We need a bench trainer for colleges that teach PLC positioning: a stepper-driven linear axis carrying a small pick-and-place head that lifts pieces by suction. We'd build about 120 a year for at least five years. I want each set under €1,200 to build, tooling included. It has to fit in 1,050 x 550 x 400 mm and weigh under 18 kg. A hand resting on the front edge (50 N) mustn't make that edge sag more than 2.5 mm, own weight included. Lecturers must be able to rearrange it without drilling.

The row holds nine table-tennis balls, 40 mm each, and any ball must pass over the others to a free place. Other pieces weigh up to 100 g and stand 15 to 60 mm above their seats. Speeds are 300 mm/s along the row and 200 mm/s up and down, landing within 1 mm from either side. Lost motion is a lesson in itself, so students must be able to measure it and adjust it. Use our stock motor: NEMA 23, 57 mm square, 80 long, 8 mm shaft, flange tapped M4, 2.2 N m, 1.1 kg. Air is 4 to 6 bar, power is 24 V, and I'd like about 60 W in use.

We sell it unwired. The buyer adds a PLC (120 x 90 mm, on 35 mm rail), a 4.3 inch screen (119 x 93 cut-out), two 22 mm buttons up to 45 deep, a download socket and three M18 inductive sensors, so give all of those a home. People will jab at the buttons with 50 N. The emergency stop must cut the motor and the air, and letting it go must start nothing.

# The design

## What nine balls and one motor ask for

Balls of 40 at a pitch of 50 leave 10 mm for fingers, so the row spans 400 mm. The axis needs that plus room for the sensors.

The motor's 2.2 N m sets the loads. On a pulley that feeds 75 mm a turn (pitch radius 11.94), it pulls 2,200 / 11.94 = 184 N at standstill. The moving parts are estimated at 1.3 kg. At 2 m/s² they need 2.6 N, and I allow 10 N for friction. At 300 mm/s the motor turns at 240 rpm and still gives about 110 N. The structure must therefore survive the motor, not the payload.

## Moving the head along the row

| Choice | Taken | Alternative, and why it loses |
|---|---|---|
| Drive | HTD 3M belt, 15 wide | A screw of 8 mm lead needs 2,250 rpm for 300 mm/s, where a stepper has little torque left |
| Guide | Two 6 mm rods in the module body, four grooved rollers | A bought profile rail is stiffer, but adds a costly item to a body we need anyway |
| Motor link | 1:1 gear pair under a fixed guard | The pulley axis lies 25 above the table and the motor needs 28.5, so a direct coupling would raise the whole axis. It also gives no backlash to adjust |
| Table | Slotted extruded planks | A solid 10 mm plate weighs 0.91 x 0.48 x 0.01 x 2,700 = 11.8 kg. With beams and the rest that passes 18 kg |
| Lift | Twin-rod cylinder | A single round rod can turn, and the cup hangs 17.75 mm ahead of the rods |

The module is 618 long between its housings. After carriage, wipers and buffers, 498 mm of travel remains, with 51 and 47 mm beyond the end pockets.

## Backlash that students can set

Each gear has 35 teeth of module 1. The teeth are thinned for 0.2 mm of backlash, which is 0.2 x 11.94 / 18.62 = 0.13 mm at the carriage. The line of centres leans 15.5 degrees from upright, so 1 mm of motor slide changes the centre distance by only 0.27 mm. That makes a fine adjustment from a plain slot.

Tooth force is 2,200 / 18.62 = 118 N. The helix adds 43 N of thrust, held by the 608 bearing between a shoulder and a circlip. The motor's own bearings see the same thrust and 127 N across: its data sheet must allow both, or a further bearing must carry its gear. Printed ABS is cheap to replace, and steel hexagon hubs take the set screws.

Bare, the pair would nip a finger from either side, as it runs both ways. A printed hood with 2 mm walls covers it, and the motor closes the hood's rear. A notch for the carriage leaves a gap of 5 mm, 23 from the mesh. Beside the motor the gap is 3 mm, or 6 with the motor slid fully to one side, but that lies 26 behind the gears. The slide's screws stay outside and the motor has 3 mm each way, so the backlash is set with the guard on.

Play of 0.13 mm can't be read by eye, so a dial gauge with 0.01 mm divisions comes in the box, on a small magnetic stand; neither is in the model yet. The table is aluminium, so a steel plate of 80 x 60 x 8 beside the pocket rail holds the magnet. With the gauge's tip on the column, the carriage comes to one place from both sides, and the two readings differ by the lost motion.

I set the belt to 92 N a strand. At full pull the idler then sees 2 x 184 = 368 N. So does the drive pulley when the carriage stands close to it, with 276 + 92 N. With the gear's load, the 8 mm shaft bends at about 4.0 N m, or 4,000 / 50 = 80 MPa. Stainless 303 yields at about 190, but fatigue at the shaft's flats and shoulders is still to be worked out.

## Holding the belt's ends

Seven teeth lie in each printed shoe, so the worst strand of 276 N puts 39 N on a tooth. The clamp screws sit 10 mm above the belt's cords, so the pull tips a clamp with up to 2.8 N m. Two 4 mm dowels sliding in the carriage take that, and the screws carry only the straight pull.

## Reaching down without crushing a ball

Two 10 mm pistons give 157 mm² x 0.6 MPa = 94 N, far too much for a ball. A sprung stem with 10 mm of travel presses with only 2 to 4.3 N. The 25 mm cup holds about 415 mm² x 0.06 MPa = 25 N on a flat piece, against 1 N of payload.

The stroke is 50. The cylinder also slides 30 down and 15 up on its column, which covers pieces standing 13 to 68 above the pocket deck. A ball stands 35. The cup's lip meets it about 32 up, so the cylinder is set 14 low. A lifted ball's underside is then about 42 above the deck, 7 clear of its neighbours.

If someone sets the height wrongly, the spring closes and the full 94 N acts up to 127 mm ahead of the module's centre. Each front roller then takes 94 x 141 / 28 / 2 = 237 N along its axis. This stays open: unless the rollers' axial rating and a test cover it, the cylinder's down line needs a pressure reducer.

## A table that is all slots

Ten slots at 51.5 pitch take M4 hammer nuts dropped in from above, so anything can move. Three 20 x 17 beams join the end plates, which stand on pads 876 apart. The edge beam alone, with a third of the weight and the 50 N hand, sags 2.1 mm. There are 3 mm beneath it.

## Pieces, and what 120 a year allows

Five years means 600 sets. That has to carry four extrusion dies of our own, but not a mould for every small plastic part.

| Pieces | Material | Process and what it asks |
|---|---|---|
| Planks, module body, panel plate | 6063-T6 | Own dies; constant section, then saw, drill and mill |
| Pocket rail, panel feet, motor slide | 6063-T6 | One shared die |
| Arm, column, panel posts and bars | 6063-T6 | Catalogue 30 x 30 profile, sawn |
| Carriage, housings, belt clamps | 6061-T6 | Milled; bearing and roller seats in one set-up |
| Beams | 6061-T6 | Sawn, milled, tapped |
| Motor bracket | S235 | Laser cut, bent |
| End plates, sensor flag | DC01 | Laser cut, bent |
| Drive shaft; eccentric bushes | Stainless 303 | Turned; shaft seats ground |
| Idler axle, gear hubs | 11SMnPb30 | Turned |
| Clamp bar, cylinder bar, housing straps, gauge plate | S235 | Sawn flat, tapped; the cylinder bar's tongue is milled, and the gauge plate is counterbored instead of tapped |
| Gears | ABS | Filament printed, flat |
| Shoes, wiper caps, profile caps, sensor holders, gear guard | PA12 | Powder printed; no mould |

Bought: motor, driver, belt, pulleys, bearings, rollers, cylinder, cup and stem, valves, ejector, light, stop switch, relay, ducts, terminals, dial gauge and magnetic stand.

## Tubes, leads and the stop

Three 4 mm tubes hang in a free loop. They pass through cross holes in a post on the arm, which takes the loop's drag off the cylinder's and the cup's fittings. Nothing electrical travels with the head, so it needs no cable chain.

Most of the buyer's leads run in ducts to a 32-way terminal strip. The stop's closed contact feeds a relay that holds itself in. The relay feeds the driver and a dump valve. Pressing stop cuts the motor and vents the air, and only the start button pulls the relay in again.

## Building and servicing it

1. Build the table and fit the pocket rail.
2. Lay the rods in the body and roll its lips over them. Fit the carriage and set the rollers by their eccentric bushes.
3. Thread the open belt, slide the housings over its loops, then tension it.
4. Mount the module, then the motor on its slide, and set the backlash.
5. Add the cylinder and cup, sensor rail, ducts, electrics, gear guard, gauge plate, tubes and panel.

Gears, belt and rollers can be replaced. The rods cannot come out without a new body.

## Against the brief

| Target | Verdict |
|---|---|
| 1,050 x 550 x 400 | Met: 914 over screw heads, 480, 339 |
| Under 18 kg | Not shown yet: 17.2 kg by estimate, of which 0.7 kg is allowed for the dial gauge and its stand. Only 0.8 kg is left, so all parts must be weighed before release |
| Front edge sag under 2.5 mm | Met: 2.1 mm by calculation |
| Rearranging without drilling | Met: slots and drop-in nuts |
| Nine balls, passing over each other | Clearance met: 7 mm at the right height setting. The cup's grip on a ball is to be tested |
| Pieces 15 to 60 high | Met: 13 to 68 |
| 100 g payload | Met on flat pieces, 25 N of hold; grip on curved or rough ones to be tested |
| 300 mm/s | Met by calculation: 110 N against about 13 N |
| 200 mm/s vertically, at 4 to 6 bar | To be tested; set by flow controls |
| Within 1 mm from either side | To be tested: one full step is 0.375 mm and gear play 0.13; belt and column flex add to them |
| Lost motion measurable and adjustable | Adjusting met, by the motor slide. Measuring not yet: the dial gauge and its stand must still be added, and will show the gears' 0.13 mm as 13 divisions |
| Stock motor | Fit met: NEMA 23 bracket, holes at 47.14, gear hub bored 8. Load on its bearings to be checked |
| 24 V, about 60 W | 24 V met. Power to be tested: light, valves and relay take 8 W, the driver the rest |
| Buyer's PLC, screen, buttons, socket, sensors | Met for the sizes given: rail, cut-outs with 50 mm behind the buttons, three 18.2 mm holders. A button 45 deep leaves the PLC only about 60 mm of height above its rail. Its height must be asked of the buyer; a taller one needs longer panel posts |
| 50 N on a button | To be tested: the posts hold by calculation, as 4.7 N m puts about 310 N on an M8 screw, but the grip of the links' set screws is unproven |
| Stop cuts motor and air, no restart | Not met yet: the circuit does it only if the buyer wires it as planned and no relay contact welds. A welded one would bring both back on release, so a monitored safety relay must replace this one, and be tested once wired |
| €1,200 a set | Not costed: it needs quotes for the parts, and for the dies spread over 600 sets. Shared dies, catalogue profile, rods instead of a bought rail, and printed plastics serve it |

The trade-offs are mine. The guard hides the gears, so students who want to see them mesh must unscrew it, with the power off. At full standstill torque their printed teeth see roughly 20 MPa, so their life needs a test; if it is short, the driver's current must come down. There is no encoder, so lost steps show only at the next homing. At a stop the cup drops its piece. The buyer has yet to be asked about these last two; the remedies are an encoder, and a check valve at the cup with a blow-off to release pieces.

design.py (build123d, millimetres) builds the pieces and their assembly, and ends with product, the parts list, where each made piece names the folder of its shop programs. Part 1 of 4:

FILE: design.py
"""Linear module stepper training set: a belt axis carries a twin-rod cylinder and a suction cup over nine pockets."""
from functools import cache
from math import acos, atan, cos, degrees, pi, radians, sin, sqrt, tan

from build123d import *


# ---------------------------------------------------------------- table
LENGTH, DEPTH, TOP = 910, 480, 30
PAD_D, PAD_T = 20, 1  # rubber pads under the end plates
END_T, END_R, END_H, END_FLANGE, END_CORNER = 2, 1, 30.5, 30, 2
SPAN = LENGTH - 2 * END_T
PLANK_W, PLANK_T, PLANK_SKIN, PLANK_WALL, PLANK_RIB = DEPTH / 2, 10, 2.8, 2.5, 9
SLOT_PITCH, SLOT_MOUTH, SLOT_ROOM = 51.5, 5.2, 9.4
SLOTS = [DEPTH / 2 + (k - 4.5) * SLOT_PITCH for k in range(10)]
SCORE_OFF = 15.5  # two fine lines beside the second slot
BEAM_W, BEAM_H, BEAM_EASE = 20, 17, 1.5
BEAM_Z = PAD_T + END_T
BEAM_YS = (BEAM_W / 2, DEPTH / 2, DEPTH - BEAM_W / 2)
BEAM_SEAT = 11.5  # screw heads under the planks
EDGE_SCREWS, SEAM_SCREWS, SEAM_OFF = (-330, 0, 330), (-310, 240), 4.5
COVER_LONG, COVER_SHORT, LEFT_BAY = 656, 134, 32
HAMMER_L, HAMMER_W, HAMMER_T, HAMMER_R = 8.8, 5, 4, 4.55  # nuts that drop into a slot and turn a quarter

# ---------------------------------------------------------------- rail profile: pocket rail, panel feet, motor slide
RAIL_W, RAIL_H, RAIL_DECK, RAIL_UNDER, RAIL_FLOOR = 60, 26, 24, 20.5, 2
RAIL_Y, RAIL_X, RAIL_L = SLOTS[1], 545, 484
POCKETS, POCKET_PITCH, POCKET_D, POCKET_EDGE = 9, 50, 24, 1
RAIL_SCREWS = (-226, 233)
SLEEVE_D, SLEEVE_BORE, SLEEVE_L, SLEEVE_PRESS = 6, 4.5, RAIL_DECK - RAIL_FLOOR, 0.04  # spring pins, driven through the deck onto the floor, keep the screws from crushing the hollow

# ---------------------------------------------------------------- 30 x 30 profile, slot 8
BAR, BAR_MOUTH, BAR_LIP, BAR_FLOOR, BAR_CORE = 30, 8.2, 12.8, 6, 6.8
BAR_CORNER, BAR_CORNER_D = 11.6, 3.3
CAP_T = 4.5
CAP_PEG_D, CAP_PEG_L, CAP_SLEEVE_D, CAP_SLEEVE_L = 2.6, 4, 11, 4.8

# ---------------------------------------------------------------- panel
PANEL_XS, PANEL_SLOPE = (17.5, 243), 30
MITRE = (90 - PANEL_SLOPE) / 2
FOOT_SCREW, POST_L, SLOPE_L = 10.5, 49, 119
LINK_T, LINK_W, LINK_LEG, LINK_SCREWS = 5, 11, 42, (15, 35)
PLATE_L = PANEL_XS[1] - PANEL_XS[0] - 2 * BAR_FLOOR
PLATE_W, PLATE_T, PLATE_SKIN, PLATE_PORT, PORT_SLIT = 118, 8, 2.2, 113.5, 1.8
WINDOW, WINDOW_AT, WINDOW_R = (119, 93), (30, 58.5), 2.5  # for a 4.3 inch touch screen
BUTTON_D, BUTTONS = 22.3, ((-82, 34), (-82, 84))  # IEC 60947-5-1 push buttons, up to 50 deep behind the plate
SOCKET_D, SOCKET_AT, SOCKET_SCREW, SOCKET_SCREW_D = 17, (-52, 28), 14.5, 3.2  # download port
SLOPE_COVER = 72

# ---------------------------------------------------------------- linear module
MOD_Y, MOD_X0, MOD_L, MOD_W, MOD_H = SLOTS[3], 234, 618, 40, 39
MOD_X1 = MOD_X0 + MOD_L
SIDE_SLOT, SIDE_LIP, SIDE_FLOOR = 12.5, 18.5, 14
CHANNEL, CHANNEL_FLOOR = 9.6, 30
PORT_Y, PORT_Z = 13, 4  # screw ports of the body
ROD_D, ROD_L, ROD_LEAD, ROD_Y, ROD_Z = 6, MOD_L - 1, 0.5, 14, 34.5
ROD_FLANK, ROD_GROOVE, ROD_BEAD = 15.2, 6.3, 0.7  # the groove as extruded, and the width of the beads that are rolled into it
AXIS_H = 25
AXIS_Z = TOP + AXIS_H
BELT_PITCH, BELT_W, BELT_BACK, BELT_TOOTH, TOOTH_R = 3, 15, 1.25, 1.15, 0.85  # HTD 3M
GROOVE_R, GROOVE_DEPTH, GROOVE_FLARE = 0.95, 1.3, 20  # HTD 3M
PULLEY_TEETH, PULLEY_W, FLANGE_D, FLANGE_T = 25, 17, 28, 1
FEED = PULLEY_TEETH * BELT_PITCH
PITCH_R = FEED / (2 * pi)
PULLEY_R = PITCH_R - 0.38
DRIVE_IN, IDLER_IN = 15, 22.5  # pulley axes, from the ends of the body
DRIVE_X, IDLER_X = MOD_X0 - DRIVE_IN, MOD_X1 + IDLER_IN
HOUSING_H, HOUSING_R, RIM_R = 41.5, 4, 2
CROWN_W, CROWN_H, CROWN_OUT, CROWN_R, RIBS, RIB_W, RIB_H = 26, 4, 3, 7, 6, 3, 1
TONGUE_L, TONGUE_W, TONGUE_Z, TONGUE_LEAD = 6, 17.7, (2.65, 7), 0.8  # locates a housing in the body
CHAMBER_W, CHAMBER_H, CHAMBER_PAST, CHAMBER_R = 22.4, 31, 15, 4.2  # the room of a pulley, and how far it goes past the axis
DRIVE_L, DRIVE_W, BOSS_D, BOSS_END, RUN_OUT_R = 42, 50, 28, 28.5, 10
IDLER_L, IDLER_W, IDLER_LEAN = 50, 44, 6
RECESS_W, RECESS_R, RECESS_DEPTH, RECESS_CORNER = 12, 8.5, 0.6, 1.5  # under the axle's head
SHAFT_D, SHAFT_FLAT, COLLAR_D = 8, 3.5, 10.5
B607, B608 = (7, 19, 6, 10.8), (8, 22, 7, 12.5)  # bore, outside, width, inner ring
REAR_PRESS, SHAFT_PLAY, SEAT_PRESS, SEAT_PLAY, SEAT_LEAD = 0.009, 0.02, 0.01, 0.01, 0.4  # the 608 sits on m5 and in H7, the 607 in M7
FRONT_BEARING, REAR_BEARING = -17.5, 18.5  # along the drive shaft
PASSAGE_D, RELIEF_D, RELIEF_DEPTH = 20.2, 14, 1.5  # the 607 passes the 608's shoulder freely
CIRCLIP_AT, CIRCLIP_GROOVE = REAR_BEARING + B608[2], (23, 1.1)  # DIN 472
HUB_D, HUB_END, HUB_SCREW, HUB_ROOM = 18, 16, 12.75, (16.8, 24)
AXLE_HEAD_D, AXLE_HEAD_T, AXLE_SINK, AXLE_TIP = 12, 2, 3, 3.5
IDLER_SLEEVE_D, IDLER_SLEEVE_L = 11, 22
CLIP_D, CLIP_T = 7, 0.9
STRAP_W, STRAP_T, STRAP_FROM, STRAP_TO, STRAP_SET, STRAP_SCREWS = 10, 4, -15, 42, -9, (5, 37)
STRAP_SLOT_W, STRAP_SLOT_H = 5.2, SIDE_SLOT + 5.2  # open underneath
BUFFER_W, BUFFER_H, BUFFER_T, BUFFER_Y = 5, 10, 8, 19.6  # behind the body; it gives 3.8 before the tension screws meet the housing
ANGLE_XS, ANGLE_W, ANGLE_FOOT, ANGLE_H, ANGLE_T = (350, 525, 690, 762), 20, 60, 20, 5  # floor brackets
ANGLE_STAGGER = 5  # the floor screw stands right of the middle, the sensor rail's left of it
SPARE_NUTS = [MOD_X0 + 5.5, *[269 + 10.2 * k for k in range(5)]]

# ---------------------------------------------------------------- gears and motor
MODULE, TEETH, HELIX, GEAR_W, BACKLASH = 1, 35, 20, 16, 0.2
GEAR_R = MODULE * TEETH / cos(radians(HELIX)) / 2
GEAR_Y, GEAR_BORE, GEAR_EDGE = 192, 8.4, 0.8
GEAR_HUB_AF, GEAR_HUB_IN, GEAR_HUB_L, GEAR_HUB_PLAY = 19, 12, 7, 0.3  # a steel hexagon: how far it goes into the gear and stands out behind
GEAR_SCREW_ANGLES = (90, 210)  # the first bears on the shaft's flat
MESH_ANGLE = 105.5  # from the lower gear to the upper one
MOTOR_X, MOTOR_Z = DRIVE_X + 2 * GEAR_R * cos(radians(MESH_ANGLE)), AXIS_Z + 2 * GEAR_R * sin(radians(MESH_ANGLE))
MOTOR_Y, MOTOR_W, MOTOR_L, MOTOR_HOLES, MOTOR_PILOT, MOTOR_SHAFT = 219, 57, 80, 47.14, 38.1, 24  # NEMA 23
BRACKET_T, BRACKET_R, BRACKET_FOOT, BRACKET_CORNER = 3, 3, 79, 4
BRACKET_AXIS = MOTOR_Z - TOP - RAIL_H
SLIDE_Y, SLIDE_L, SLIDE_SCREW = SLOTS[5], 76, 33
BRACKET_SCREWS = [(x, y) for x in (-18, 18) for y in (-24.5, 24.5)]
GUARD_Y, GUARD_D, GUARD_W, GUARD_H, GUARD_T = 188.9, 45, 67, 94, 2  # its front passes between the drive housing and the gears
GUARD_SCREW, GUARD_FOOT = 38, 16
GUARD_NOTCH = (MOD_X0 + 3 - MOTOR_X, 5.5, 28, 55)  # lets the wiper cap reach its buffer
GAUGE_X, GAUGE_L, GAUGE_W, GAUGE_T, GAUGE_SCREW = 847, 80, 60, 8, 32  # steel, for the magnetic stand of the dial gauge

# ---------------------------------------------------------------- carriage
HEAD_X = 645
CAR_L, CAR_W, CAR_H, CAR_Z, CAR_R = 82, 70, 23, 60, 3
TUNNEL_W, TUNNEL_H, SEAT_DEPTH = 36, 10.5, 1
VAULT_W, VAULT_H = 19.4, 13.5  # room for the belt shoes
CORNER_HOLE, CORNER_HOLE_D, CORNER_HOLE_DEPTH = (36, 30), 3.4, 4
ROLLER_D, ROLLER_W, ROLLER_X, ROLLER_REACH, ROLLER_POCKET = 17, 8, 26, 10.5, 18.4  # SG15 on a rod of 6
ROLLER_Y = ROD_Y + ROLLER_REACH
ROLLER_Z = TOP + ROD_Z - ROLLER_W / 2
ROLLERS = [(sx * ROLLER_X, sy * ROLLER_Y) for sy in (-1, 1) for sx in (-1, 1)]
ECC_D, ECC_L, ECC_FLANGE_D, ECC_FLANGE_T, ECC_THROW, ECC_PINS = 9, 12, 15, 3, 0.5, 5.2
SPACER_D, SPACER_NOSE, SPACER_T = 13, 8, 2
WIPER_L, WIPER_W, WIPER_H, WIPER_BRIDGE, WIPER_GAP = 11, 59, 20, 1.2, 33
X_ROOM = CAR_L / 2 + WIPER_L + BUFFER_T
X_RANGE = [MOD_X0 + X_ROOM - HEAD_X, MOD_X1 - X_ROOM - HEAD_X]
PEG_D, PEG_L, PEG_Y, PEG_Z = 3, 5, 25, 16
FELT_T, FELT_W, FELT_H = 4, 7, 7
CLAMP_AT, CLAMP_L, CLAMP_W, CLAMP_Z, CLAMP_TOP, CLAMP_R = 45, 9, 32, 10, 22, 2.5
JAW_L, JAW_W, JAW_T, JAW_COVE, JAW_LEAD = 21, 14.8, 3, 4, 0.8  # lies on the belt's back, inside the shoe
PULL_Y, PULL_Z = 11.5, 17
DOWEL_D, DOWEL_L, DOWEL_Y, DOWEL_IN, DOWEL_PRESS, DOWEL_PLAY = 4, 24, 5.75, 6.5, 0.015, 0.1  # two pins slide in the carriage and take the belt's tipping moment
THRUST_W, THRUST_H, THRUST_T = 31, 7, 1  # spreads the lock screw's push over the wiper cap
SHOE_L, SHOE_W, SHOE_Z, SHOE_TOP, SHOE_PLAY, SHOE_TEETH = 22.5, 18.4, 1.6, 13, 0.1, 7
LOCK_YS, LOCK_W, LOCK_T, LOCK_L, LOCK_DECK = (161, 173), 10, 6, 20, 4  # clamp bar under the arm
Y_RANGE = [-24, 6]  # further back, the arm would meet the sensors
HEIGHT_RANGE = [-30, 15]  # between the ends of the column's slot covers
FLAG_X, FLAG_L, FLAG_Y, FLAG_H, FLAG_T, FLAG_R = 17.5, 55, 217, 17, 2, 2  # 2 from the sensors' faces; it covers each limit sensor until the buffer is met
FLAG_FOOT, FLAG_TAB, FLAG_TAB_W, FLAG_SCREWS, FLAG_SCREW_Y = 14, 30, 24, (-4, 8), 29  # its tab is screwed under the carriage's rear rim

# ---------------------------------------------------------------- head
ARM_Z = CAR_Z + CAR_H - SEAT_DEPTH
COLUMN_Y, COLUMN_L, ARM_L = 101, 248, 91
ARM_Y = COLUMN_Y + BAR / 2
GUSSET, GUSSET_W, GUSSET_T, GUSSET_HOLE = 35, 28, 4, 20
POST_Y, TUBE_POST_D, TUBE_POST_L = 186, 16, 123
EYES, EYE_D, EYE_TOP, EYE_PITCH, EYE_TURN = 6, 4.2, 103.5, 8.5, 15  # cross holes; the upper three hold the tubes
CYL_W, CYL_T, CYL_L, CYL_Z, STROKE = 42, 17, 96, 210, 50  # TN10x50-S
CYL_Y = COLUMN_Y - BAR / 2 - CYL_T / 2
CYL_BORE, CYL_ROD, CYL_RODS, CYL_GROOVE = 10, 6, 9, 4.5
CYL_SCREWS, CYL_PORTS, PORT_LEANS = (14, 76), (21, 87), (60, 25)
YOKE_W, YOKE_D, YOKE_T, YOKE_Z, YOKE_SCREW = 41, 16, 5, 194, 16.5
CUP_Y, CUP_PLATE_T, CUP_PLATE_NOSE = RAIL_Y, 2, 11
CUP_PLATE_Z = YOKE_Z + YOKE_T
BUSH_D, BUSH_Z, BUSH_L, BUSH_NUT_T, STOP_WASHER_D, STOP_WASHER_T = 12, 192, 22, 4.5, 11, 1.6  # M12 x 1
STEM_D, STEM_PLAY, STEM_TOP = 6, 0.05, 8
HOLDER_Z, HOLDER_L, HOLDER_AF, HOLDER_PORT = 159, 14, 14, 5
BARB_L, BARB_NECK, BARB_D = 5, 7, 8.4
SPRING_D, SPRING_WIRE, SPRING_COILS, SPRING_TRAVEL = 10, 0.6, 6, 10
SPRING_Z, STEM_Z = HOLDER_Z + HOLDER_L, BUSH_Z - SPRING_TRAVEL
SPRING_L, STEM_L = BUSH_Z - SPRING_Z, SPRING_TRAVEL + BUSH_L
SPIGOT_D, SPIGOT_TOP = 8, STEM_Z - HOLDER_Z  # guides the spring and ends its travel
CUP_D, CUP_H, ELBOW_RISE = 25, 12, 28
CUP_STRETCH = 0.35  # the cup's neck is a tenth smaller than the barb, and seals on it
EJECTOR_AT, EJECTOR_WAY, EJECTOR_L = Vector(499, 214, 185), Vector(10, -2, -2).normalized(), 52

# ---------------------------------------------------------------- sensor rail
SENSOR_Y, SENSOR_BAR, SENSOR_X0, SENSOR_L = 228.5, 20, 294, 584
SENSOR_LIP, SENSOR_FLOOR = 8.2, 3.9
SENSOR_Z = TOP + ANGLE_T + SENSOR_BAR / 2
MOUNT_XS, MOUNT_AXIS, MOUNT_D, MOUNT_T, MOUNT_BASE = (312, 412, 829), 18.5, 30, 10, 4.5  # the user slides them to home and to both limits
MOUNT_FRONT = -MOUNT_T / 2
SENSOR_HOLE = 18.2  # for M18 x 1 inductive sensors
MOUNT_FOOT, MOUNT_LEG = 16, 16  # a leg behind the rail, whose screw is reached with the sensor in place
RING_W, RING_H, RING_Z, RING_WALL, RING_ROOM, RING_SCREW = 30, 38, 49.5, 2.5, 11, 8
RING_L, RING_BACK, RING_COVER, RING_MOUNT = 13, 1.8, 6, 7

# ---------------------------------------------------------------- ducts and electrics
DUCT_W, DUCT_H, DUCT_WALL, DUCT_PITCH, LID_H = 25, 38, 1.5, 11, 7
FRONT_DUCT_Y, REAR_DUCT_Y, PANEL_DUCT_Y = 314.5, DEPTH - DUCT_W / 2, 106
LOOP_X, LEFT_DUCT_X, RIGHT_X = 221, 3, LENGTH - END_T
DUCTS = {  # length, and the screws along it and across it
    "rear": (SPAN, [(x, SLOTS[9] - REAR_DUCT_Y) for x in (60, 420, 846)]),
    "front": (RIGHT_X - LOOP_X, [(x, SLOTS[6] - FRONT_DUCT_Y) for x in (70, 350, 630)]),
    "cross": (REAR_DUCT_Y - FRONT_DUCT_Y - DUCT_W, [(y - FRONT_DUCT_Y - DUCT_W / 2, 0) for y in SLOTS[7:9]]),
    "left": (REAR_DUCT_Y - PANEL_DUCT_Y, [(y - PANEL_DUCT_Y + DUCT_W / 2, 0) for y in (SLOTS[2], SLOTS[5], SLOTS[8])]),
    "panel": (208, [(x, SLOTS[2] - PANEL_DUCT_Y) for x in (40, 170)]),
    "bay": (154, [(x, SLOTS[6] - FRONT_DUCT_Y) for x in (27, 127)]),  # it ends behind the motor
}
PANEL_DUCT_X = LEFT_DUCT_X + DUCT_W
LIGHT_X, LIGHT_Y, LIGHT_D, LIGHT_SCREW, LENS_Z, LENS_L, LIGHT_CAP = 319, SLOTS[7], 50, 29.5, 172, 65, 16
STOP_X, STOP_Y, STOP_W, STOP_D, STOP_H, STOP_WELL, STOP_TRAVEL = 847, (SLOTS[7] + SLOTS[8]) / 2, 72, 68, 45, 29, 4
DIN_X, DIN_Y, DIN_L, DIN_H, DIN_SCREW_IN = 675, SLOTS[7], 240, 7.5, 10  # IEC 60715, 35 x 7.5
PLC_RAIL_X, PLC_RAIL_Y, PLC_RAIL_L, PLC_RAIL_OFF = LEFT_BAY + COVER_SHORT / 2, SLOTS[3], COVER_SHORT, 8  # set back from its slot, so that the user's controller of 90 clears the duct
STRIP_PITCH, STRIP_W, STRIP_H = 5.2, 22, 12
STRIP = {"earth": 1, "vacuum": 1, "cylinder": 1, "light": 4, "direction": 1, "pulse": 1, "0 V": 7, "inputs": 5, "reset": 2, "drives": 3, "after stop": 3, "+24 V": 3}  # ways, from the left
STRIP_BRIDGED = ("0 V", "reset", "drives", "after stop", "+24 V")
DRIVER_X, DRIVER_Y, DRIVER_W, DRIVER_L, DRIVER_H, DRIVER_HOLES = 89, SLOTS[7], 75, 118, 34, 112  # DM542 case
RELAY_X, RELAY_Y, RELAY_W, RELAY_L, RELAY_H, RELAY_HOLES = 424.5, SLOTS[8], 28, 36, 21.5, 38
VALVE_X, VALVE_Y, VALVE_ROWS, VALVE_PORTS, MANIFOLD_H, VALVE_H = 478, SLOTS[7], (-27, -15), (-3, 8), 14, 16
MANIFOLD_SCREW, MANIFOLD_INLET, INLET_D, INLET_PITCH, INLET_L = 15, (22, -21, 7), 9.7, 0.907, 6  # G1/8
TUBE_D, POWER_D, WIRE_D, BEND_R, BUNDLE_R = 4, 2, 1.5, 7, 2.4
TUBE_LOOP = [(450, 236, 187), (410, 248, 185), (378, 255, 171), (391, 257, 155), (421, 258, 148), (456, 260, 150), (482, 269, 154), (503, 290, 148), (497, 322, 122)]
HANK_AT = (203, 335, 95)  # the tie on the motor's spare lead
ARCH_AT, ARCH_WAY, ARCH_R = Vector(160, 417, 55), Vector(-8, 5, -3).normalized(), 1.8  # the tie on the driver's leads

UP, DOWN, RIGHT, LEFT, FRONT, BACK = (0, 0, 1), (0, 0, -1), (1, 0, 0), (-1, 0, 0), (0, -1, 0), (0, 1, 0)
STANDING = (Align.CENTER, Align.CENTER, Align.MIN)
PITCH = {3: 0.5, 4: 0.7, 5: 0.8, 6: 1, 8: 1.25}
CORE = {3: 2.5, 4: 3.3, 5: 4.2, 6: 5, 8: 6.8}


# ================================================================ features
def at(x, y, z, way=UP, across=None):
    """A place whose z axis points along way and whose x axis points along across."""
    across = across or (BACK if abs(Vector(way).X) > 0.9 else RIGHT)
    return Plane((x, y, z), x_dir=across, z_dir=way).location


def block(x0, x1, y0, y1, z0, z1, mode=Mode.ADD):
    with Locations(((x0 + x1) / 2, (y0 + y1) / 2, (z0 + z1) / 2)):
        Box(abs(x1 - x0), abs(y1 - y0), abs(z1 - z0), mode=mode)


def boss(start, way, d, length, mode=Mode.ADD):
    with Locations(at(*start, way)):
        Cylinder(d / 2, length, align=STANDING, mode=mode)


def bore(start, way, d, depth):
    boss(start, way, d, depth, Mode.SUBTRACT)


def lead_in(start, way, d, size):
    """Chamfers the mouth of a bore."""
    with Locations(at(*start, way)):
        Cone(d / 2 + size, d / 2, size, align=STANDING, mode=Mode.SUBTRACT)


def outline(points):
    with BuildSketch() as sketch:
        Polygon(*points, align=None)
    return sketch.sketch


def hexagon(flats):
    with BuildSketch() as sketch:
        RegularPolygon(flats / 2, 6, major_radius=False)
    return sketch.sketch


def both_sides(half):
    """A closed outline from its right half, which runs from the bottom to the top."""
    return [*half, *[(-u, v) for u, v in reversed(half) if u]]


def spun(profile, mode=Mode.ADD):
    """Revolves (radius, z) points about z."""
    revolve(Plane.XZ * outline(profile), Axis.Z, mode=mode)


def hole(start, way, d, depth):
    return {"at": list(start), "along": list(way), "d": d, "depth": depth}


def tapped(start, way, m, length, through=False):
    spare = 2 * PITCH[m] if through else 0
    return {**hole(start, way, CORE[m], length + spare + 2 * PITCH[m]), "tap": m, "tap_depth": length + spare}


def drilled(holes):
    for h in holes:
        bore(h["at"], h["along"], h["d"], h["depth"])
        if "tap" in h:
            bore(h["at"], h["along"], h["tap"], h["tap_depth"])


# ================================================================ standard parts
KEY = {3: 2.5, 4: 3, 5: 4, 6: 5, 8: 6}
SMALL_KEY = {3: 2, 4: 2.5, 5: 3, 6: 4, 8: 5}


def shank(m, length):
    tip = min(0.12 * m, 0.6)
    return [(0, -length), (m / 2 - tip, -length), (m / 2, tip - length), (m / 2, 0)]


@cache
def make_cap_screw(m, length):  # ISO 4762
    r = {3: 5.5, 4: 7, 5: 8.5}[m] / 2
    with BuildPart() as part:
        spun([*shank(m, length), (r, 0), (r, 0.9 * m), (0.9 * r, m), (0, m)])
        extrude(Plane.XY.offset(m) * hexagon(KEY[m]), -0.55 * m, mode=Mode.SUBTRACT)
    return part.part


def domed_head(m, length, r, h):
    with BuildSketch() as sketch:
        with BuildLine():
            Polyline((0.4 * r, h), (0, h), *shank(m, length), (r, 0), (r, 0.15 * h))
            ThreePointArc((r, 0.15 * h), (0.76 * r, 0.68 * h), (0.4 * r, h))
        make_face()
    return Plane.XZ * sketch.sketch


@cache
def make_button_screw(m, length):  # ISO 7380
    r, h = {4: 7.6, 5: 9.5, 8: 14}[m] / 2, 0.55 * m
    with BuildPart() as part:
        revolve(domed_head(m, length, r, h), Axis.Z)
        extrude(Plane.XY.offset(h) * hexagon(SMALL_KEY[m]), -0.6 * h, mode=Mode.SUBTRACT)
    return part.part


@cache
def make_pan_screw(m, length, head, h):  # ISO 7045
    with BuildPart() as part:
        revolve(domed_head(m, length, head / 2, h), Axis.Z)
        for a, b in ((m / 2, 0.45), (0.45, m / 2)):
            block(-a, a, -b, b, 0.45 * h, h, Mode.SUBTRACT)
    return part.part


@cache
def make_set_screw(m, length):  # ISO 4026
    with BuildPart() as part:
        spun([*shank(m, length), (0, 0)])
        extrude(hexagon(m / 2), -2, mode=Mode.SUBTRACT)
    return part.part


@cache
def make_nut(m, flats, h, collar=0):
    with BuildPart() as part:
        extrude(hexagon(flats), h)
        r, edge = flats / 2, 0.06 * flats
        spun([(0, 0), (r, 0), (1.16 * r, edge), (1.16 * r, h - edge), (r, h), (0, h)], Mode.INTERSECT)
        if collar:
            spun([(0, h), (0.94 * r, h), (0.8 * r, h + collar), (0, h + collar)])
        bore((0, 0, 0), UP, m, h + collar)
    return part.part


@cache
def make_slot_nut(m, length, width, t):
    """Its face z = 0 bears on the lips of the slot, which runs along x."""
    with BuildPart() as part:
        block(-length / 2, length / 2, -width / 2, width / 2, -t, 0)
        bore((0, 0, 0), DOWN, m, t)
    return part.part


def make_hammer_nut():
    """As a slot nut; two round corners let it turn, the other two stop it."""
    with BuildPart() as part:
        block(-HAMMER_W / 2, HAMMER_W / 2, -HAMMER_L / 2, HAMMER_L / 2, -HAMMER_T, 0)
        with BuildSketch() as room:
            Circle(HAMMER_R)
            with Locations((-HAMMER_L / 2, HAMMER_L / 2), (HAMMER_L / 2, -HAMMER_L / 2)):
                Rectangle(HAMMER_L, HAMMER_L)
        extrude(room.sketch, -HAMMER_T, mode=Mode.INTERSECT)
        bore((0, 0, 0), DOWN, 4, HAMMER_T)
    return part.part


def make_dowel():  # ISO 2338
    with BuildPart() as part:
        boss((0, 0, 0), UP, DOWEL_D, DOWEL_L)
        chamfer(part.edges().filter_by(GeomType.CIRCLE), 0.4)
    return part.part


@cache
def make_ring(inside, outside, h):
    with BuildPart() as part:
        boss((0, 0, 0), UP, outside, h)
        if inside:
            bore((0, 0, 0), UP, inside, h)
    return part.part


@cache
def make_insert(m, length):
    with BuildPart() as part:
        boss((0, 0, 0), DOWN, m + 1, length)
        bore((0, 0, 0), DOWN, m, length)
    return part.part


def make_stud(m, length):
    with BuildPart() as part:
        spun([*shank(m, length), (0, 0)])
    return part.part


def make_circlip():  # DIN 472, for a bore of 22
    with BuildPart() as part:
        boss((0, 0, 0), UP, 23, 1)
        bore((0.5, 0, 0), UP, 18.6, 1)
        block(0, 12, -2.5, 2.5, 0, 1, Mode.SUBTRACT)
    return part.part


def make_e_clip():  # DIN 6799, size 7
    with BuildPart() as part:
        boss((0, 0, 0), UP, 14, CLIP_T)
        bore((0, 0, 0), UP, CLIP_D, CLIP_T)
        extrude(outline([(0, -2.9), (2, -2.9), (8, -3.2), (8, 3.2), (2, 2.9), (0, 2.9)]), CLIP_T, mode=Mode.SUBTRACT)
    return part.part


# ================================================================ table
def plank_section():
    """From the outer edge (0) to the seam; the underside at 0."""
    skin = PLANK_T - PLANK_SKIN
    with BuildSketch() as sketch:
        with Locations((PLANK_W / 2, PLANK_T - PLANK_SKIN / 2)):
            Rectangle(PLANK_W, PLANK_SKIN)
        with Locations((PLANK_W - PLANK_RIB / 2, skin / 2), (PLANK_RIB / 2, skin / 2)):
            Rectangle(PLANK_RIB, skin)
        with Locations(*[(y, PLANK_T / 2) for y in SLOTS[:5]]):
            Rectangle(SLOT_ROOM + 2 * PLANK_WALL, PLANK_T)
            Rectangle(SLOT_ROOM, PLANK_T - 2 * PLANK_WALL, mode=Mode.SUBTRACT)
        with Locations(*[(y, PLANK_T) for y in SLOTS[:5]]):
            Rectangle(SLOT_MOUTH, 2 * PLANK_WALL, mode=Mode.SUBTRACT)
        with Locations(*[(SLOTS[1] + s * SCORE_OFF, PLANK_T) for s in (-1, 1)]):
            Polygon((-1.2, 0), (0, -0.5), (1.2, 0), align=None, mode=Mode.SUBTRACT)
        fillet(sketch.vertices().group_by(Axis.X)[0].sort_by(Axis.Y)[-1], 1)
    return sketch.sketch


PLANK_HOLES = [
    *[hole((x, SLOTS[0], 0), UP, 4.5, PLANK_WALL + 1) for x in EDGE_SCREWS],
    *[tapped((x, PLANK_W - SEAM_OFF, 0), UP, 4, PLANK_T, True) for x in SEAM_SCREWS],
]


def make_plank():
    with BuildPart() as part:
        extrude(Plane.YZ * plank_section(), SPAN / 2, both=True)
        drilled(PLANK_HOLES)
    return part.part


EDGE_BEAM_HOLES = [(x, SLOTS[0] - BEAM_W / 2) for x in EDGE_SCREWS]
MIDDLE_BEAM_HOLES = [(s * x, -s * SEAM_OFF) for s in (1, -1) for x in SEAM_SCREWS]
BEAM_END_HOLES = [tapped((s * SPAN / 2, 0, BEAM_H / 2), (-s, 0, 0), 4, 11.5) for s in (-1, 1)]
BEAM_SINK_D = 8


def beam(holes):
    with BuildPart() as part:
        block(-SPAN / 2, SPAN / 2, -BEAM_W / 2, BEAM_W / 2, 0, BEAM_H)
        chamfer(part.edges().filter_by(Axis.Y).group_by(Axis.Z)[0], BEAM_EASE)  # clears the end plate's bend
        for x, y in holes:
            bore((x, y, 0), UP, 4.5, BEAM_H)
            bore((x, y, 0), UP, BEAM_SINK_D, BEAM_SEAT)
        drilled(BEAM_END_HOLES)
    return part.part


def make_edge_beam():
    return beam(EDGE_BEAM_HOLES)


def make_middle_beam():
    return beam(MIDDLE_BEAM_HOLES)


def bent_angle(foot, height, t, r):
    """The section of a sheet that is bent square; its outer corner at the origin."""
    with BuildSketch() as sketch:
        Polygon((0, 0), (foot, 0), (foot, t), (t, t), (t, height), (0, height), align=None)
        fillet(sketch.vertices().sort_by_distance((t, t))[0], r)
        fillet(sketch.vertices().sort_by_distance((0, 0))[0], r + t)
    return sketch.sketch


END_HOLE_Z = END_T + BEAM_H / 2


def make_end_plate():
    with BuildPart() as part:
        extrude(Plane.YZ * bent_angle(END_FLANGE, END_H, END_T, END_R), DEPTH / 2, both=True)
        fillet(part.edges().filter_by(Axis.Y).group_by(Axis.Z)[-1] + part.edges().filter_by(Axis.Z).group_by(Axis.Y)[-1], END_CORNER)
        for y in BEAM_YS:
            bore((y - DEPTH / 2, 0, END_HOLE_Z), BACK, 4.5, END_T)
    return part.part


@cache
def make_table_cover(length):
    half = [(0, 0), (1.7, 0), (1.7, -3.2), (2.5, -3.2), (2.95, -PLANK_WALL), (SLOT_MOUTH / 2, -PLANK_WALL), (SLOT_MOUTH / 2, 0), (5.5, 0), (5, 0.9), (0, 0.9)]
    with BuildPart() as part:
        extrude(Plane.YZ * outline(both_sides(half)), length)
    return part.part


# ================================================================ rail profile
def rail_section():
    w = RAIL_W / 2
    outside = [(0, 0), (10.5, 0), (12, 1.5), (12, 11.5), (13.5, 13), (25.5, 13), (25.5, 1), (w - 0.5, 1), (w, 1.5), (w, 8), (w - 0.5, 8.5), (w, 9),
               (w, 16.4), (27.5, 16.4), (27.5, 14.8), (21.5, 14.8), (21.5, 21.5), (27.5, 21.5), (27.5, 20), (w, 20), (w, RAIL_H - 1), (w - 1, RAIL_H),
               (17, RAIL_H), (16, RAIL_DECK), (0.6, RAIL_DECK), (0, RAIL_DECK - 0.3)]
    inside = [(0, RAIL_FLOOR), (9.6, RAIL_FLOOR), (10.2, 2.4), (10.2, 12.3), (12.7, 14.8), (18.5, 14.8), (18.5, RAIL_UNDER), (0, RAIL_UNDER)]
    with BuildSketch() as sketch:
        Polygon(*both_sides(outside), align=None)
        Polygon(*both_sides(inside), align=None, mode=Mode.SUBTRACT)
    return sketch.sketch


def sleeve_holes(xs):
    return [h for x in xs for h in (hole((x, 0, 0), UP, 4.5, RAIL_FLOOR + 1), hole((x, 0, RAIL_DECK), DOWN, SLEEVE_D, RAIL_DECK - RAIL_UNDER + 1))]


POCKET_XS = [(k - (POCKETS - 1) / 2) * POCKET_PITCH for k in range(POCKETS)]


def make_pocket_rail():
    with BuildPart() as part:
        extrude(Plane.YZ * rail_section(), RAIL_L / 2, both=True)
        with Locations(*[(x, 0, RAIL_DECK) for x in POCKET_XS]):
            CounterSinkHole(POCKET_D / 2, POCKET_D / 2 + POCKET_EDGE, RAIL_DECK - RAIL_UNDER + 1, 90)
        drilled(sleeve_holes(RAIL_SCREWS))
    return part.part


def make_rail_sleeve():  # ISO 13337
    r, bore_r = (SLEEVE_D + SLEEVE_PRESS) / 2, SLEEVE_BORE / 2
    with BuildPart() as part:
        spun([(bore_r, 0), (r - 0.2, 0), (r, 1), (r, SLEEVE_L), (bore_r, SLEEVE_L)])
        block(-0.3, 0.3, 0, r, 0, SLEEVE_L, Mode.SUBTRACT)
    return part.part


FOOT_HOLES = [hole((0, 0, 0), UP, 14.5, RAIL_FLOOR + 1), hole((0, 0, 0), UP, 9, RAIL_H), *sleeve_holes((-FOOT_SCREW, FOOT_SCREW))]


def make_panel_foot():
    with BuildPart() as part:
        extrude(Plane.YZ * rail_section(), BAR / 2, both=True)
        drilled(FOOT_HOLES)
    return part.part


SLIDE_HOLES = [*sleeve_holes((-SLIDE_SCREW, SLIDE_SCREW)), *[tapped((x, y, RAIL_H), DOWN, 4, 4.5, True) for x, y in BRACKET_SCREWS]]


def make_motor_slide():
    with BuildPart() as part:
        extrude(Plane.YZ * rail_section(), SLIDE_L / 2, both=True)
        drilled(SLIDE_HOLES)
    return part.part


# ================================================================ 30 x 30 profile
BAR_CORNERS = [(a * BAR_CORNER, b * BAR_CORNER) for a in (-1, 1) for b in (-1, 1)]


def bar_section():  # catalogue profile, bought by the length
    m, face = BAR_MOUTH / 2, BAR / 2
    slot = both_sides([(4.35, BAR_FLOOR), (8.25, 9.9), (8.25, BAR_LIP), (m, BAR_LIP), (m, face - 0.7), (m + 0.7, face)])
    with BuildSketch() as sketch:
        RectangleRounded(BAR, BAR, 2)
        for k in range(4):
            Polygon(*slot, align=None, rotation=90 * k, mode=Mode.SUBTRACT)
        Circle(BAR_CORE / 2, mode=Mode.SUBTRACT)
        with Locations(*BAR_CORNERS):
            Circle(BAR_CORNER_D / 2, mode=Mode.SUBTRACT)
    return sketch.sketch


@cache
def make_bar_cover(length):
    m = BAR_MOUTH / 2
    lip = BAR_LIP - BAR / 2
    half = [(0, -1), (m - 0.9, -1), (m - 0.9, lip - 0.9), (m, lip - 0.9), (m + 0.35, lip), (m, lip), (m, -0.7), (m + 0.7, 0), (0, 0)]
    with BuildPart() as part:
        extrude(Plane.YZ * outline(both_sides(half)), length)
    return part.part


def make_profile_cap():
    """Three are glued on; the column's is held by a screw, which bears on a steel ring in it."""
    with BuildPart() as part:
        with BuildSketch():
            RectangleRounded(BAR, BAR, 2)
            with PolarLocations(BAR / 2, 4):
                Rectangle(7, BAR_MOUTH + 1.6, mode=Mode.SUBTRACT)  # the slot covers run through
            Circle(CAP_SLEEVE_D / 2 + 0.15, mode=Mode.SUBTRACT)
        extrude(amount=CAP_T)
        for x, y in BAR_CORNERS[::3]:
            boss((x, y, 0), DOWN, CAP_PEG_D, CAP_PEG_L)
        chamfer(part.edges().group_by(Axis.Z)[0], 0.5)
    return part.part


# ================================================================ panel
PANEL_POST_HOLES = [tapped((0, 0, 0), RIGHT, 8, 15)]


def make_panel_post():
    with BuildPart() as part:
        extrude(Plane.YZ * bar_section(), POST_L + BAR / 2)
        split(bisect_by=Plane((POST_L, 0, 0), z_dir=(-cos(radians(MITRE)), 0, sin(radians(MITRE)))))
        drilled(PANEL_POST_HOLES)
    return part.part


PANEL_BAR_HOLES = [hole((PLATE_PORT, -BAR_FLOOR, 0), BACK, 4.5, 2 * BAR_FLOOR + 1)]


def make_panel_bar():
    with BuildPart() as part:
        extrude(Plane.YZ.offset(-BAR / 2) * bar_section(), SLOPE_L + BAR / 2)
        split(bisect_by=Plane((0, 0, 0), z_dir=(cos(radians(MITRE)), 0, sin(radians(MITRE)))))
        drilled(PANEL_BAR_HOLES)
    return part.part


LINK_WAYS = [Vector(0, -1), Vector(cos(radians(PANEL_SLOPE)), sin(radians(PANEL_SLOPE)))]
LINK_HOLES = [tapped(tuple(way * s + Vector(0, 0, LINK_T)), DOWN, 5, LINK_T, True) for way in LINK_WAYS for s in LINK_SCREWS]


def link_outline():
    h, (down, slope) = LINK_W / 2, LINK_WAYS
    side, knee = Vector(-slope.Y, slope.X) * h, Vector(-h, h * tan(radians(MITRE)))
    with BuildSketch() as sketch:
        Polygon((-h, -LINK_LEG), (h, -LINK_LEG), -knee, slope * LINK_LEG - side, slope * LINK_LEG + side, knee, align=None)
        fillet(sketch.vertices(), 2)
    return sketch.sketch


def make_mitre_link():
    with BuildPart() as part:
        extrude(link_outline(), LINK_T)
        drilled(LINK_HOLES)
    return part.part


def plate_section():
    t = PLATE_T / 2
    with BuildSketch() as sketch:
        with Locations((PLATE_W / 2, t - PLATE_SKIN / 2)):
            Rectangle(PLATE_W, PLATE_SKIN)
        with Locations((PLATE_SKIN / 2, 0)):
            Rectangle(PLATE_SKIN, PLATE_T)
        with Locations((PLATE_PORT, 0)):
            Rectangle(2 * (PLATE_W - PLATE_PORT), PLATE_T)
            Circle(CORE[4] / 2, mode=Mode.SUBTRACT)
            Rectangle(PORT_SLIT, PLATE_T, align=(Align.CENTER, Align.MAX), mode=Mode.SUBTRACT)  # an open screw port needs no hollow die
        with Locations((PLATE_W / 2, 0)):
            Rectangle(16, PLATE_T)
            Rectangle(12, PLATE_T - 4, mode=Mode.SUBTRACT)
        with Locations((PLATE_W / 2, t)):
            Rectangle(8, 4, mode=Mode.SUBTRACT)
    return sketch.sketch


PLATE_HOLES = [tapped((s * PLATE_L / 2, PLATE_PORT, 0), (-s, 0, 0), 4, 10) for s in (-1, 1)]
SOCKET_SCREWS = [(SOCKET_AT[0], SOCKET_AT[1] + s * SOCKET_SCREW) for s in (-1, 1)]


def make_panel_plate():
    with BuildPart() as part:
        extrude(Plane.YZ * plate_section(), PLATE_L / 2, both=True)
        with BuildSketch():
            with Locations(WINDOW_AT):
                RectangleRounded(*WINDOW, WINDOW_R)
            with Locations(*BUTTONS):
                Circle(BUTTON_D / 2)
            with Locations(SOCKET_AT):
                Circle(SOCKET_D / 2)
            with Locations(*SOCKET_SCREWS):
                Circle(SOCKET_SCREW_D / 2)
        extrude(amount=PLATE_T, both=True, mode=Mode.SUBTRACT)
        drilled(PLATE_HOLES)
    return part.part


# ================================================================ linear module
def body_section():
    """With its lips rolled down on the rods."""
    w, s = MOD_W / 2, SIDE_SLOT
    outside = [(0, 0), (w - 0.5, 0), (w, 0.5), (w, s - 2.7), (SIDE_LIP, s - 2.7), (SIDE_LIP, s - 5.2), (SIDE_FLOOR, s - 5.2), (SIDE_FLOOR, s + 5.2), (SIDE_LIP, s + 5.2),
               (SIDE_LIP, s + 2.7), (w, s + 2.7), (w, 25), (19, 26.2), (17.5, 26.6), (ROD_FLANK, 29), (ROD_FLANK, MOD_H - 0.6), (14.6, MOD_H),
               (CHANNEL + 0.5, MOD_H), (CHANNEL, MOD_H - 0.5), (CHANNEL, CHANNEL_FLOOR), (0, CHANNEL_FLOOR)]
    inside = [(0, 2.5), (9, 2.5), (9, 7), (11.5, 9.5), (11.5, 20), (17.7, 20), (17.7, 23.8), (16, 24.6), (13, 27.5), (0, 27.5)]  # the belt returns here
    with BuildSketch() as sketch:
        Polygon(*both_sides(outside), align=None)
        Polygon(*both_sides(inside), align=None, mode=Mode.SUBTRACT)
        with Locations((-ROD_Y, ROD_Z), (ROD_Y, ROD_Z)):
            Circle(ROD_D / 2, mode=Mode.SUBTRACT)
        with Locations((-PORT_Y, PORT_Z), (PORT_Y, PORT_Z)):
            Circle(CORE[4] / 2, mode=Mode.SUBTRACT)
    return sketch.sketch


BODY_HOLES = [tapped((0, s * PORT_Y, PORT_Z), RIGHT, 4, 10) for s in (-1, 1)]


def make_module_body():
    with BuildPart() as part:
        extrude(Plane.YZ * body_section(), MOD_L)
        drilled(BODY_HOLES)
    return part.part


def make_guide_rod():
    with BuildPart() as part:
        boss((0, 0, 0), RIGHT, ROD_D, ROD_L)
        chamfer(part.edges().filter_by(GeomType.CIRCLE), ROD_LEAD)
    return part.part


def housing_side(length, lean, grow_out=0, grow_up=0, r=HOUSING_R):
    """The side view of an end housing: the face toward the body at 0, the outer end leaning in at the top."""
    with BuildSketch() as sketch:
        Polygon((0, 0), (length + grow_out, 0), (length + grow_out - lean, HOUSING_H + grow_up), (0, HOUSING_H + grow_up), align=None)
        fillet(sketch.vertices().group_by(Axis.Y)[-1].sort_by(Axis.X)[-1], r)
    return Plane.XZ * sketch.sketch


RIB_PITCH = (CROWN_W - RIB_W) / (RIBS - 1)
CROWN, CROWN_ROOT = (CROWN_OUT, CROWN_H, CROWN_R), (CROWN_OUT - RIB_H, CROWN_H - RIB_H, CROWN_R - RIB_H)


def pocket(y0, y1, height):
    """Goes into a housing from its face, level with the pulley's axis."""
    with BuildSketch() as sketch:
        with Locations(((y0 + y1) / 2, AXIS_H)):
            RectangleRounded(y1 - y0, height, CHAMBER_R)
    return Plane.YZ * sketch.sketch


def housing(length, width, lean, axis_x):
    """A block with a ribbed crown, a tongue that locates it in the body, and the pulley's room."""
    with BuildPart() as part:
        extrude(housing_side(length, lean), width / 2, both=True)
        rim = [e for e in part.edges() if abs(e.center().Y) > width / 2 - 0.1 and e.center().X > 0.1 and e.center().Z > 0.1]
        fillet(rim, RIM_R)
        extrude(housing_side(length, lean, *CROWN_ROOT), CROWN_W / 2, both=True)
        for k in range(RIBS):
            extrude(Pos(0, (k - (RIBS - 1) / 2) * RIB_PITCH) * housing_side(length, lean, *CROWN), RIB_W / 2, both=True)
        block(-TONGUE_L, 0, -TONGUE_W / 2, TONGUE_W / 2, *TONGUE_Z)
        chamfer(part.faces().sort_by(Axis.X)[0].edges(), TONGUE_LEAD)
        extrude(pocket(-CHAMBER_W / 2, CHAMBER_W / 2, CHAMBER_H), axis_x + CHAMBER_PAST, mode=Mode.SUBTRACT)
    return part.part


RUN_OUT_Z = 2 * PORT_Z
DRIVE_HOLES = [(-PORT_Y, PORT_Z), (PORT_Y, PORT_Z), (-HUB_SCREW, AXIS_H)]  # two screws, and the way to the pulley's set screw
SEAT_STEPS = [  # diameter and depth from the boss's end: the 608, the passage, the 607, and a relief for its inner ring
    (B608[1] + SEAT_PLAY, BOSS_END - REAR_BEARING), (PASSAGE_D, BOSS_END + CHAMBER_W / 2),
    (B607[1] - SEAT_PRESS, BOSS_END - FRONT_BEARING), (RELIEF_D, BOSS_END - FRONT_BEARING + RELIEF_DEPTH),
]


def make_drive_housing():
    """Its x axis points away from the body, so that its -y side faces the gears."""
    mouth = (DRIVE_IN, -BOSS_END, AXIS_H)
    with BuildPart() as part:
        add(housing(DRIVE_L, DRIVE_W, 0, DRIVE_IN))
        boss(mouth, BACK, BOSS_D, BOSS_END - DRIVE_W / 2)
        with BuildSketch(Plane.XZ):  # the crown runs out above the screw heads
            with Locations((DRIVE_L + RUN_OUT_R, 0)):
                SlotCenterToCenter(2 * RUN_OUT_Z, 2 * RUN_OUT_R, rotation=90)
        extrude(amount=CROWN_W / 2, both=True, mode=Mode.SUBTRACT)
        extrude(pocket(-HUB_ROOM[0], 0, HUB_ROOM[1]), DRIVE_IN + CHAMBER_PAST, mode=Mode.SUBTRACT)
        for d, depth in SEAT_STEPS:
            bore(mouth, BACK, d, depth)
        for (d, _), y in ((SEAT_STEPS[0], -BOSS_END), (SEAT_STEPS[2], CHAMBER_W / 2)):
            lead_in((DRIVE_IN, y, AXIS_H), BACK, d, SEAT_LEAD)
        bore((DRIVE_IN, -CIRCLIP_AT, AXIS_H), FRONT, *CIRCLIP_GROOVE)
        for y, z in DRIVE_HOLES:
            bore((0, y, z), RIGHT, 4.5, DRIVE_L + CROWN_OUT)
    return part.part


STRAP_SLOT_Y, STRAP_SLOT_END = SIDE_LIP - STRAP_SLOT_W / 2, STRAP_TO + 0.5


def make_idler_housing():
    face = -IDLER_W / 2
    with BuildPart() as part:
        add(housing(IDLER_L, IDLER_W, IDLER_LEAN, IDLER_IN))
        with BuildSketch():
            with Locations((0, -STRAP_SLOT_Y), (0, STRAP_SLOT_Y)):
                SlotCenterToCenter(2 * STRAP_SLOT_END, STRAP_SLOT_W)
        extrude(amount=STRAP_SLOT_H, mode=Mode.SUBTRACT)
        bore((IDLER_IN, face, AXIS_H), BACK, SHAFT_D, IDLER_W)
        bore((IDLER_IN, face, AXIS_H), BACK, AXLE_HEAD_D + 1, AXLE_SINK)
        lead_in((IDLER_IN, face + AXLE_SINK, AXIS_H), BACK, SHAFT_D, SEAT_LEAD)
        for s in (-1, 1):
            for x in STRAP_SCREWS:
                bore((x, s * face, SIDE_SLOT), (0, s, 0), 5.5, IDLER_W / 2 - SIDE_LIP)
        with BuildSketch(Plane.XZ.offset(-face)) as recess:
            with Locations((IDLER_IN, 0)):
                Rectangle(RECESS_W, 2 * AXIS_H - RECESS_R)
            with Locations((IDLER_IN, AXIS_H)):
                Circle(RECESS_R, mode=Mode.SUBTRACT)
            fillet(recess.vertices().group_by(Axis.Y)[-1], RECESS_CORNER)
        extrude(amount=-RECESS_DEPTH, mode=Mode.SUBTRACT)
    return part.part

STRAP_HOLES = [tapped((x, 0, STRAP_T), DOWN, 5, STRAP_T, True) for x in (STRAP_SET, *STRAP_SCREWS)]


def make_housing_strap():
    with BuildPart() as part:
        block(STRAP_FROM, STRAP_TO, -STRAP_W / 2, STRAP_W / 2, 0, STRAP_T)
        drilled(STRAP_HOLES)
    return part.part


def belt_groove():
    """An HTD 3M groove with flared flanks; the land lies at y = 0."""
    flare, centre = radians(GROOVE_FLARE), GROOVE_R - GROOVE_DEPTH
    x, y = GROOVE_R * cos(flare), centre - GROOVE_R * sin(flare)
    mouth = x + (0.2 - y) * tan(flare)
    with BuildSketch() as sketch:
        with BuildLine():
            ThreePointArc((-x, y), (0, -GROOVE_DEPTH), (x, y))
            Polyline((x, y), (mouth, 0.2), (-mouth, 0.2), (-x, y))
        make_face()
    return sketch.sketch


def pulley(bore_d):
    """Teeth between two flanges, which keep the belt on; a groove points along +y."""
    with BuildPart() as part:
        boss((0, 0, -PULLEY_W / 2), UP, 2 * PULLEY_R, PULLEY_W)
        groove = Pos(0, PULLEY_R) * belt_groove()
        for k in range(PULLEY_TEETH):
            extrude(Rot(0, 0, 360 * k / PULLEY_TEETH) * groove, PULLEY_W / 2, both=True, mode=Mode.SUBTRACT)
        for s in (-1, 1):
            boss((0, 0, s * PULLEY_W / 2), (0, 0, s), FLANGE_D, FLANGE_T)
        bore((0, 0, -PULLEY_W), UP, bore_d, 2 * PULLEY_W)
    return part.part


def make_drive_pulley():
    flange = PULLEY_W / 2 + FLANGE_T
    with BuildPart() as part:
        add(pulley(SHAFT_D))
        spun([(SHAFT_D / 2, flange), (HUB_D / 2, flange), (HUB_D / 2, HUB_END), (SHAFT_D / 2 + SEAT_LEAD, HUB_END), (SHAFT_D / 2, HUB_END - SEAT_LEAD)])
        bore((0, 0, HUB_SCREW), RIGHT, 4, HUB_D)
    return part.part


def make_idler_pulley():
    return pulley(IDLER_SLEEVE_D + 0.1)


SHAFT_GEAR = GEAR_Y - MOD_Y
SHAFT_TO = SHAFT_GEAR + GEAR_W + GEAR_HUB_L - 0.5
SHAFT_FLATS = [(HUB_SCREW - 4, HUB_END - 0.5), (SHAFT_GEAR + GEAR_W, SHAFT_TO)]
SHAFT_STEPS = [  # diameter, from, to: the front bearing, the pulley, a collar, the rear bearing, the gear
    (B607[0] - SHAFT_PLAY, FRONT_BEARING, FRONT_BEARING + B607[2]), (SHAFT_D - SHAFT_PLAY, FRONT_BEARING + B607[2], HUB_END), (COLLAR_D, HUB_END, REAR_BEARING),
    (B608[0] + REAR_PRESS, REAR_BEARING, CIRCLIP_AT), (SHAFT_D - SHAFT_PLAY, CIRCLIP_AT, SHAFT_TO),
]


def make_drive_shaft():
    with BuildPart() as part:
        spun([(0, FRONT_BEARING), *[(d / 2, z) for d, *span in SHAFT_STEPS for z in span], (0, SHAFT_TO)])
        ends = part.edges().filter_by(GeomType.CIRCLE).sort_by(Axis.Z)
        chamfer([ends[0], ends[-1]], 0.5)
        for z0, z1 in SHAFT_FLATS:
            block(SHAFT_FLAT, SHAFT_D, -SHAFT_D, SHAFT_D, z0, z1, Mode.SUBTRACT)
    return part.part


AXLE_PLAY = 0.15
AXLE_L = IDLER_W - AXLE_SINK + AXLE_PLAY
AXLE_D = SHAFT_D - SHAFT_PLAY
AXLE_GROOVE = (AXLE_L, AXLE_L + CLIP_T + 0.1)


def make_idler_axle():
    r, (g0, g1), tip = AXLE_D / 2, AXLE_GROOVE, AXLE_L + AXLE_TIP
    with BuildPart() as part:
        spun([(0, -AXLE_HEAD_T), (AXLE_HEAD_D / 2 - 0.4, -AXLE_HEAD_T), (AXLE_HEAD_D / 2, 0.4 - AXLE_HEAD_T), (AXLE_HEAD_D / 2, 0), (r, 0),
              (r, g0), (CLIP_D / 2, g0), (CLIP_D / 2, g1), (r, g1), (r, tip - 0.5), (r - 0.5, tip), (0, tip)])
    return part.part


BELT_SPAN = IDLER_X - DRIVE_X
BELT_TEETH = round((2 * BELT_SPAN + FEED) / BELT_PITCH)


def on_belt(s):
    """The place on the belt's land at length s from the top of the drive pulley; its x axis points into the loop."""
    half = BELT_SPAN + FEED / 2
    run = s % half
    wrap = max(run - BELT_SPAN, 0) / PITCH_R
    x, y, turn = min(run, BELT_SPAN) + PULLEY_R * sin(wrap), PULLEY_R * cos(wrap), -90 - degrees(wrap)
    return Location((x, y), turn) if s < half else Location((BELT_SPAN - x, -y), turn + 180)


def make_belt():
    with BuildPart() as part:
        with BuildSketch():
            with Locations((BELT_SPAN / 2, 0)):
                SlotCenterToCenter(BELT_SPAN, 2 * (PULLEY_R + BELT_BACK))
                SlotCenterToCenter(BELT_SPAN, 2 * PULLEY_R, mode=Mode.SUBTRACT)
            with Locations(*[on_belt(k * BELT_PITCH) * Pos(BELT_TOOTH - TOOTH_R, 0) for k in range(BELT_TEETH)]):
                Circle(TOOTH_R)
        extrude(amount=BELT_W / 2, both=True)
    return part.part


def make_buffer():
    with BuildPart() as part:
        Box(BUFFER_W, BUFFER_H, BUFFER_T, align=STANDING)
    return part.part


ANGLE_Y = MOD_Y + MOD_W / 2
ANGLE_HOLES = [hole((0, 0, SIDE_SLOT), BACK, 5.5, ANGLE_T + 1), hole((ANGLE_STAGGER, SLOTS[4] - ANGLE_Y, 0), UP, 4.5, ANGLE_T + 1),
               tapped((-ANGLE_STAGGER, SENSOR_Y - ANGLE_Y, ANGLE_T), DOWN, 4, ANGLE_T, True)]


def make_floor_bracket():
    with BuildPart() as part:
        block(-ANGLE_W / 2, ANGLE_W / 2, 0, ANGLE_FOOT, 0, ANGLE_T)
        block(-ANGLE_W / 2, ANGLE_W / 2, 0, ANGLE_T, 0, ANGLE_H)
        drilled(ANGLE_HOLES)
    return part.part


# ================================================================ gears and motor
GEAR_TWIST = degrees(GEAR_W * tan(radians(HELIX)) / GEAR_R)


def gear_section(phase):
    """Involute teeth of 20 degrees in the normal plane; a tooth's middle lies at the angle phase."""
    pressure = atan(tan(radians(20)) / cos(radians(HELIX)))
    base, tip, root = GEAR_R * cos(pressure), GEAR_R + MODULE, GEAR_R - 1.25 * MODULE
    involute = lambda a: tan(a) - a
    half = lambda r: pi / (2 * TEETH) - BACKLASH / (4 * GEAR_R) + involute(pressure) - involute(acos(min(base / r, 1)))
    polar = lambda r, a: (r * cos(a), r * sin(a))
    with BuildSketch() as sketch:
        with BuildLine():
            for k in range(TEETH):
                mid, step = radians(phase) + 2 * pi * k / TEETH, 2 * pi / TEETH
                for s in (-1, 1):
                    ThreePointArc(*[polar(r, mid + s * half(r)) for r in (root, GEAR_R, tip)])
                Line(polar(tip, mid - half(tip)), polar(tip, mid + half(tip)))
                Line(polar(root, mid + half(root)), polar(root, mid + step - half(root)))
        make_face()
    return sketch.face()


def gear(hand, phase):
    tip = GEAR_R + MODULE
    with BuildPart() as part:
        add(Solid.extrude_linear_with_rotation(gear_section(phase), (0, 0, 0), (0, 0, GEAR_W), hand * GEAR_TWIST))
        for z, s in ((0, 1), (GEAR_W, -1)):  # breaks the tooth ends
            spun([(tip - GEAR_EDGE - 1, z - s), (tip + 1, z - s), (tip + 1, z + s * (GEAR_EDGE + 1))], Mode.SUBTRACT)
        bore((0, 0, 0), UP, GEAR_BORE, GEAR_W)
        extrude(Plane.XY.offset(GEAR_W) * Rot(0, 0, 30) * hexagon(GEAR_HUB_AF + GEAR_HUB_PLAY), -GEAR_HUB_IN, mode=Mode.SUBTRACT)
    return part.part


def make_module_gear():
    """Seen along its axis from the front, angles run against the table's."""
    return gear(-1, -MESH_ANGLE)


def make_motor_gear():
    return gear(1, 180 - MESH_ANGLE + 180 / TEETH)


GEAR_HUB_FROM, GEAR_HUB_TO, GEAR_SCREW_Z = GEAR_W - GEAR_HUB_IN, GEAR_W + GEAR_HUB_L, GEAR_W + GEAR_HUB_L / 2
GEAR_SCREW_WAYS = [Vector(1, 0, 0).rotate(Axis.Z, angle) for angle in GEAR_SCREW_ANGLES]
GEAR_HUB_HOLES = [tapped(tuple(way * GEAR_HUB_AF / 2 + Vector(0, 0, GEAR_SCREW_Z)), tuple(-way), 4, (GEAR_HUB_AF - SHAFT_D) / 2 + 0.5, True) for way in GEAR_SCREW_WAYS]


def make_gear_hub():
    r, flat, z0, z1 = SHAFT_D / 2, GEAR_HUB_AF / 2, GEAR_HUB_FROM, GEAR_HUB_TO
    with BuildPart() as part:
        extrude(Plane.XY.offset(z0) * hexagon(GEAR_HUB_AF), z1 - z0)
        spun([(r + SEAT_LEAD, z0), (flat - 0.5, z0), (flat + 2, z0 + 2.5), (flat + 2, z1 - 2.5), (flat - 0.5, z1), (r + SEAT_LEAD, z1), (r, z1 - SEAT_LEAD), (r, z0 + SEAT_LEAD)], Mode.INTERSECT)
        drilled(GEAR_HUB_HOLES)
    return part.part


MOTOR_SCREWS = [(a * MOTOR_HOLES / 2, b * MOTOR_HOLES / 2) for a in (-1, 1) for b in (-1, 1)]
MOTOR_FLANGE, MOTOR_CAP, MOTOR_LEADS = 6, 14, (-4.5, -1.5, 1.5, 4.5)


def motor_section(width):
    with BuildSketch() as sketch:
        Rectangle(width, width)
        with GridLocations(width, width, 2, 2):
            RectangleRounded(19, 19, 4.5, mode=Mode.SUBTRACT)
        fillet([v for v in sketch.vertices() if max(abs(v.X), abs(v.Y)) > width / 2 - 1], 2)
    return sketch.sketch
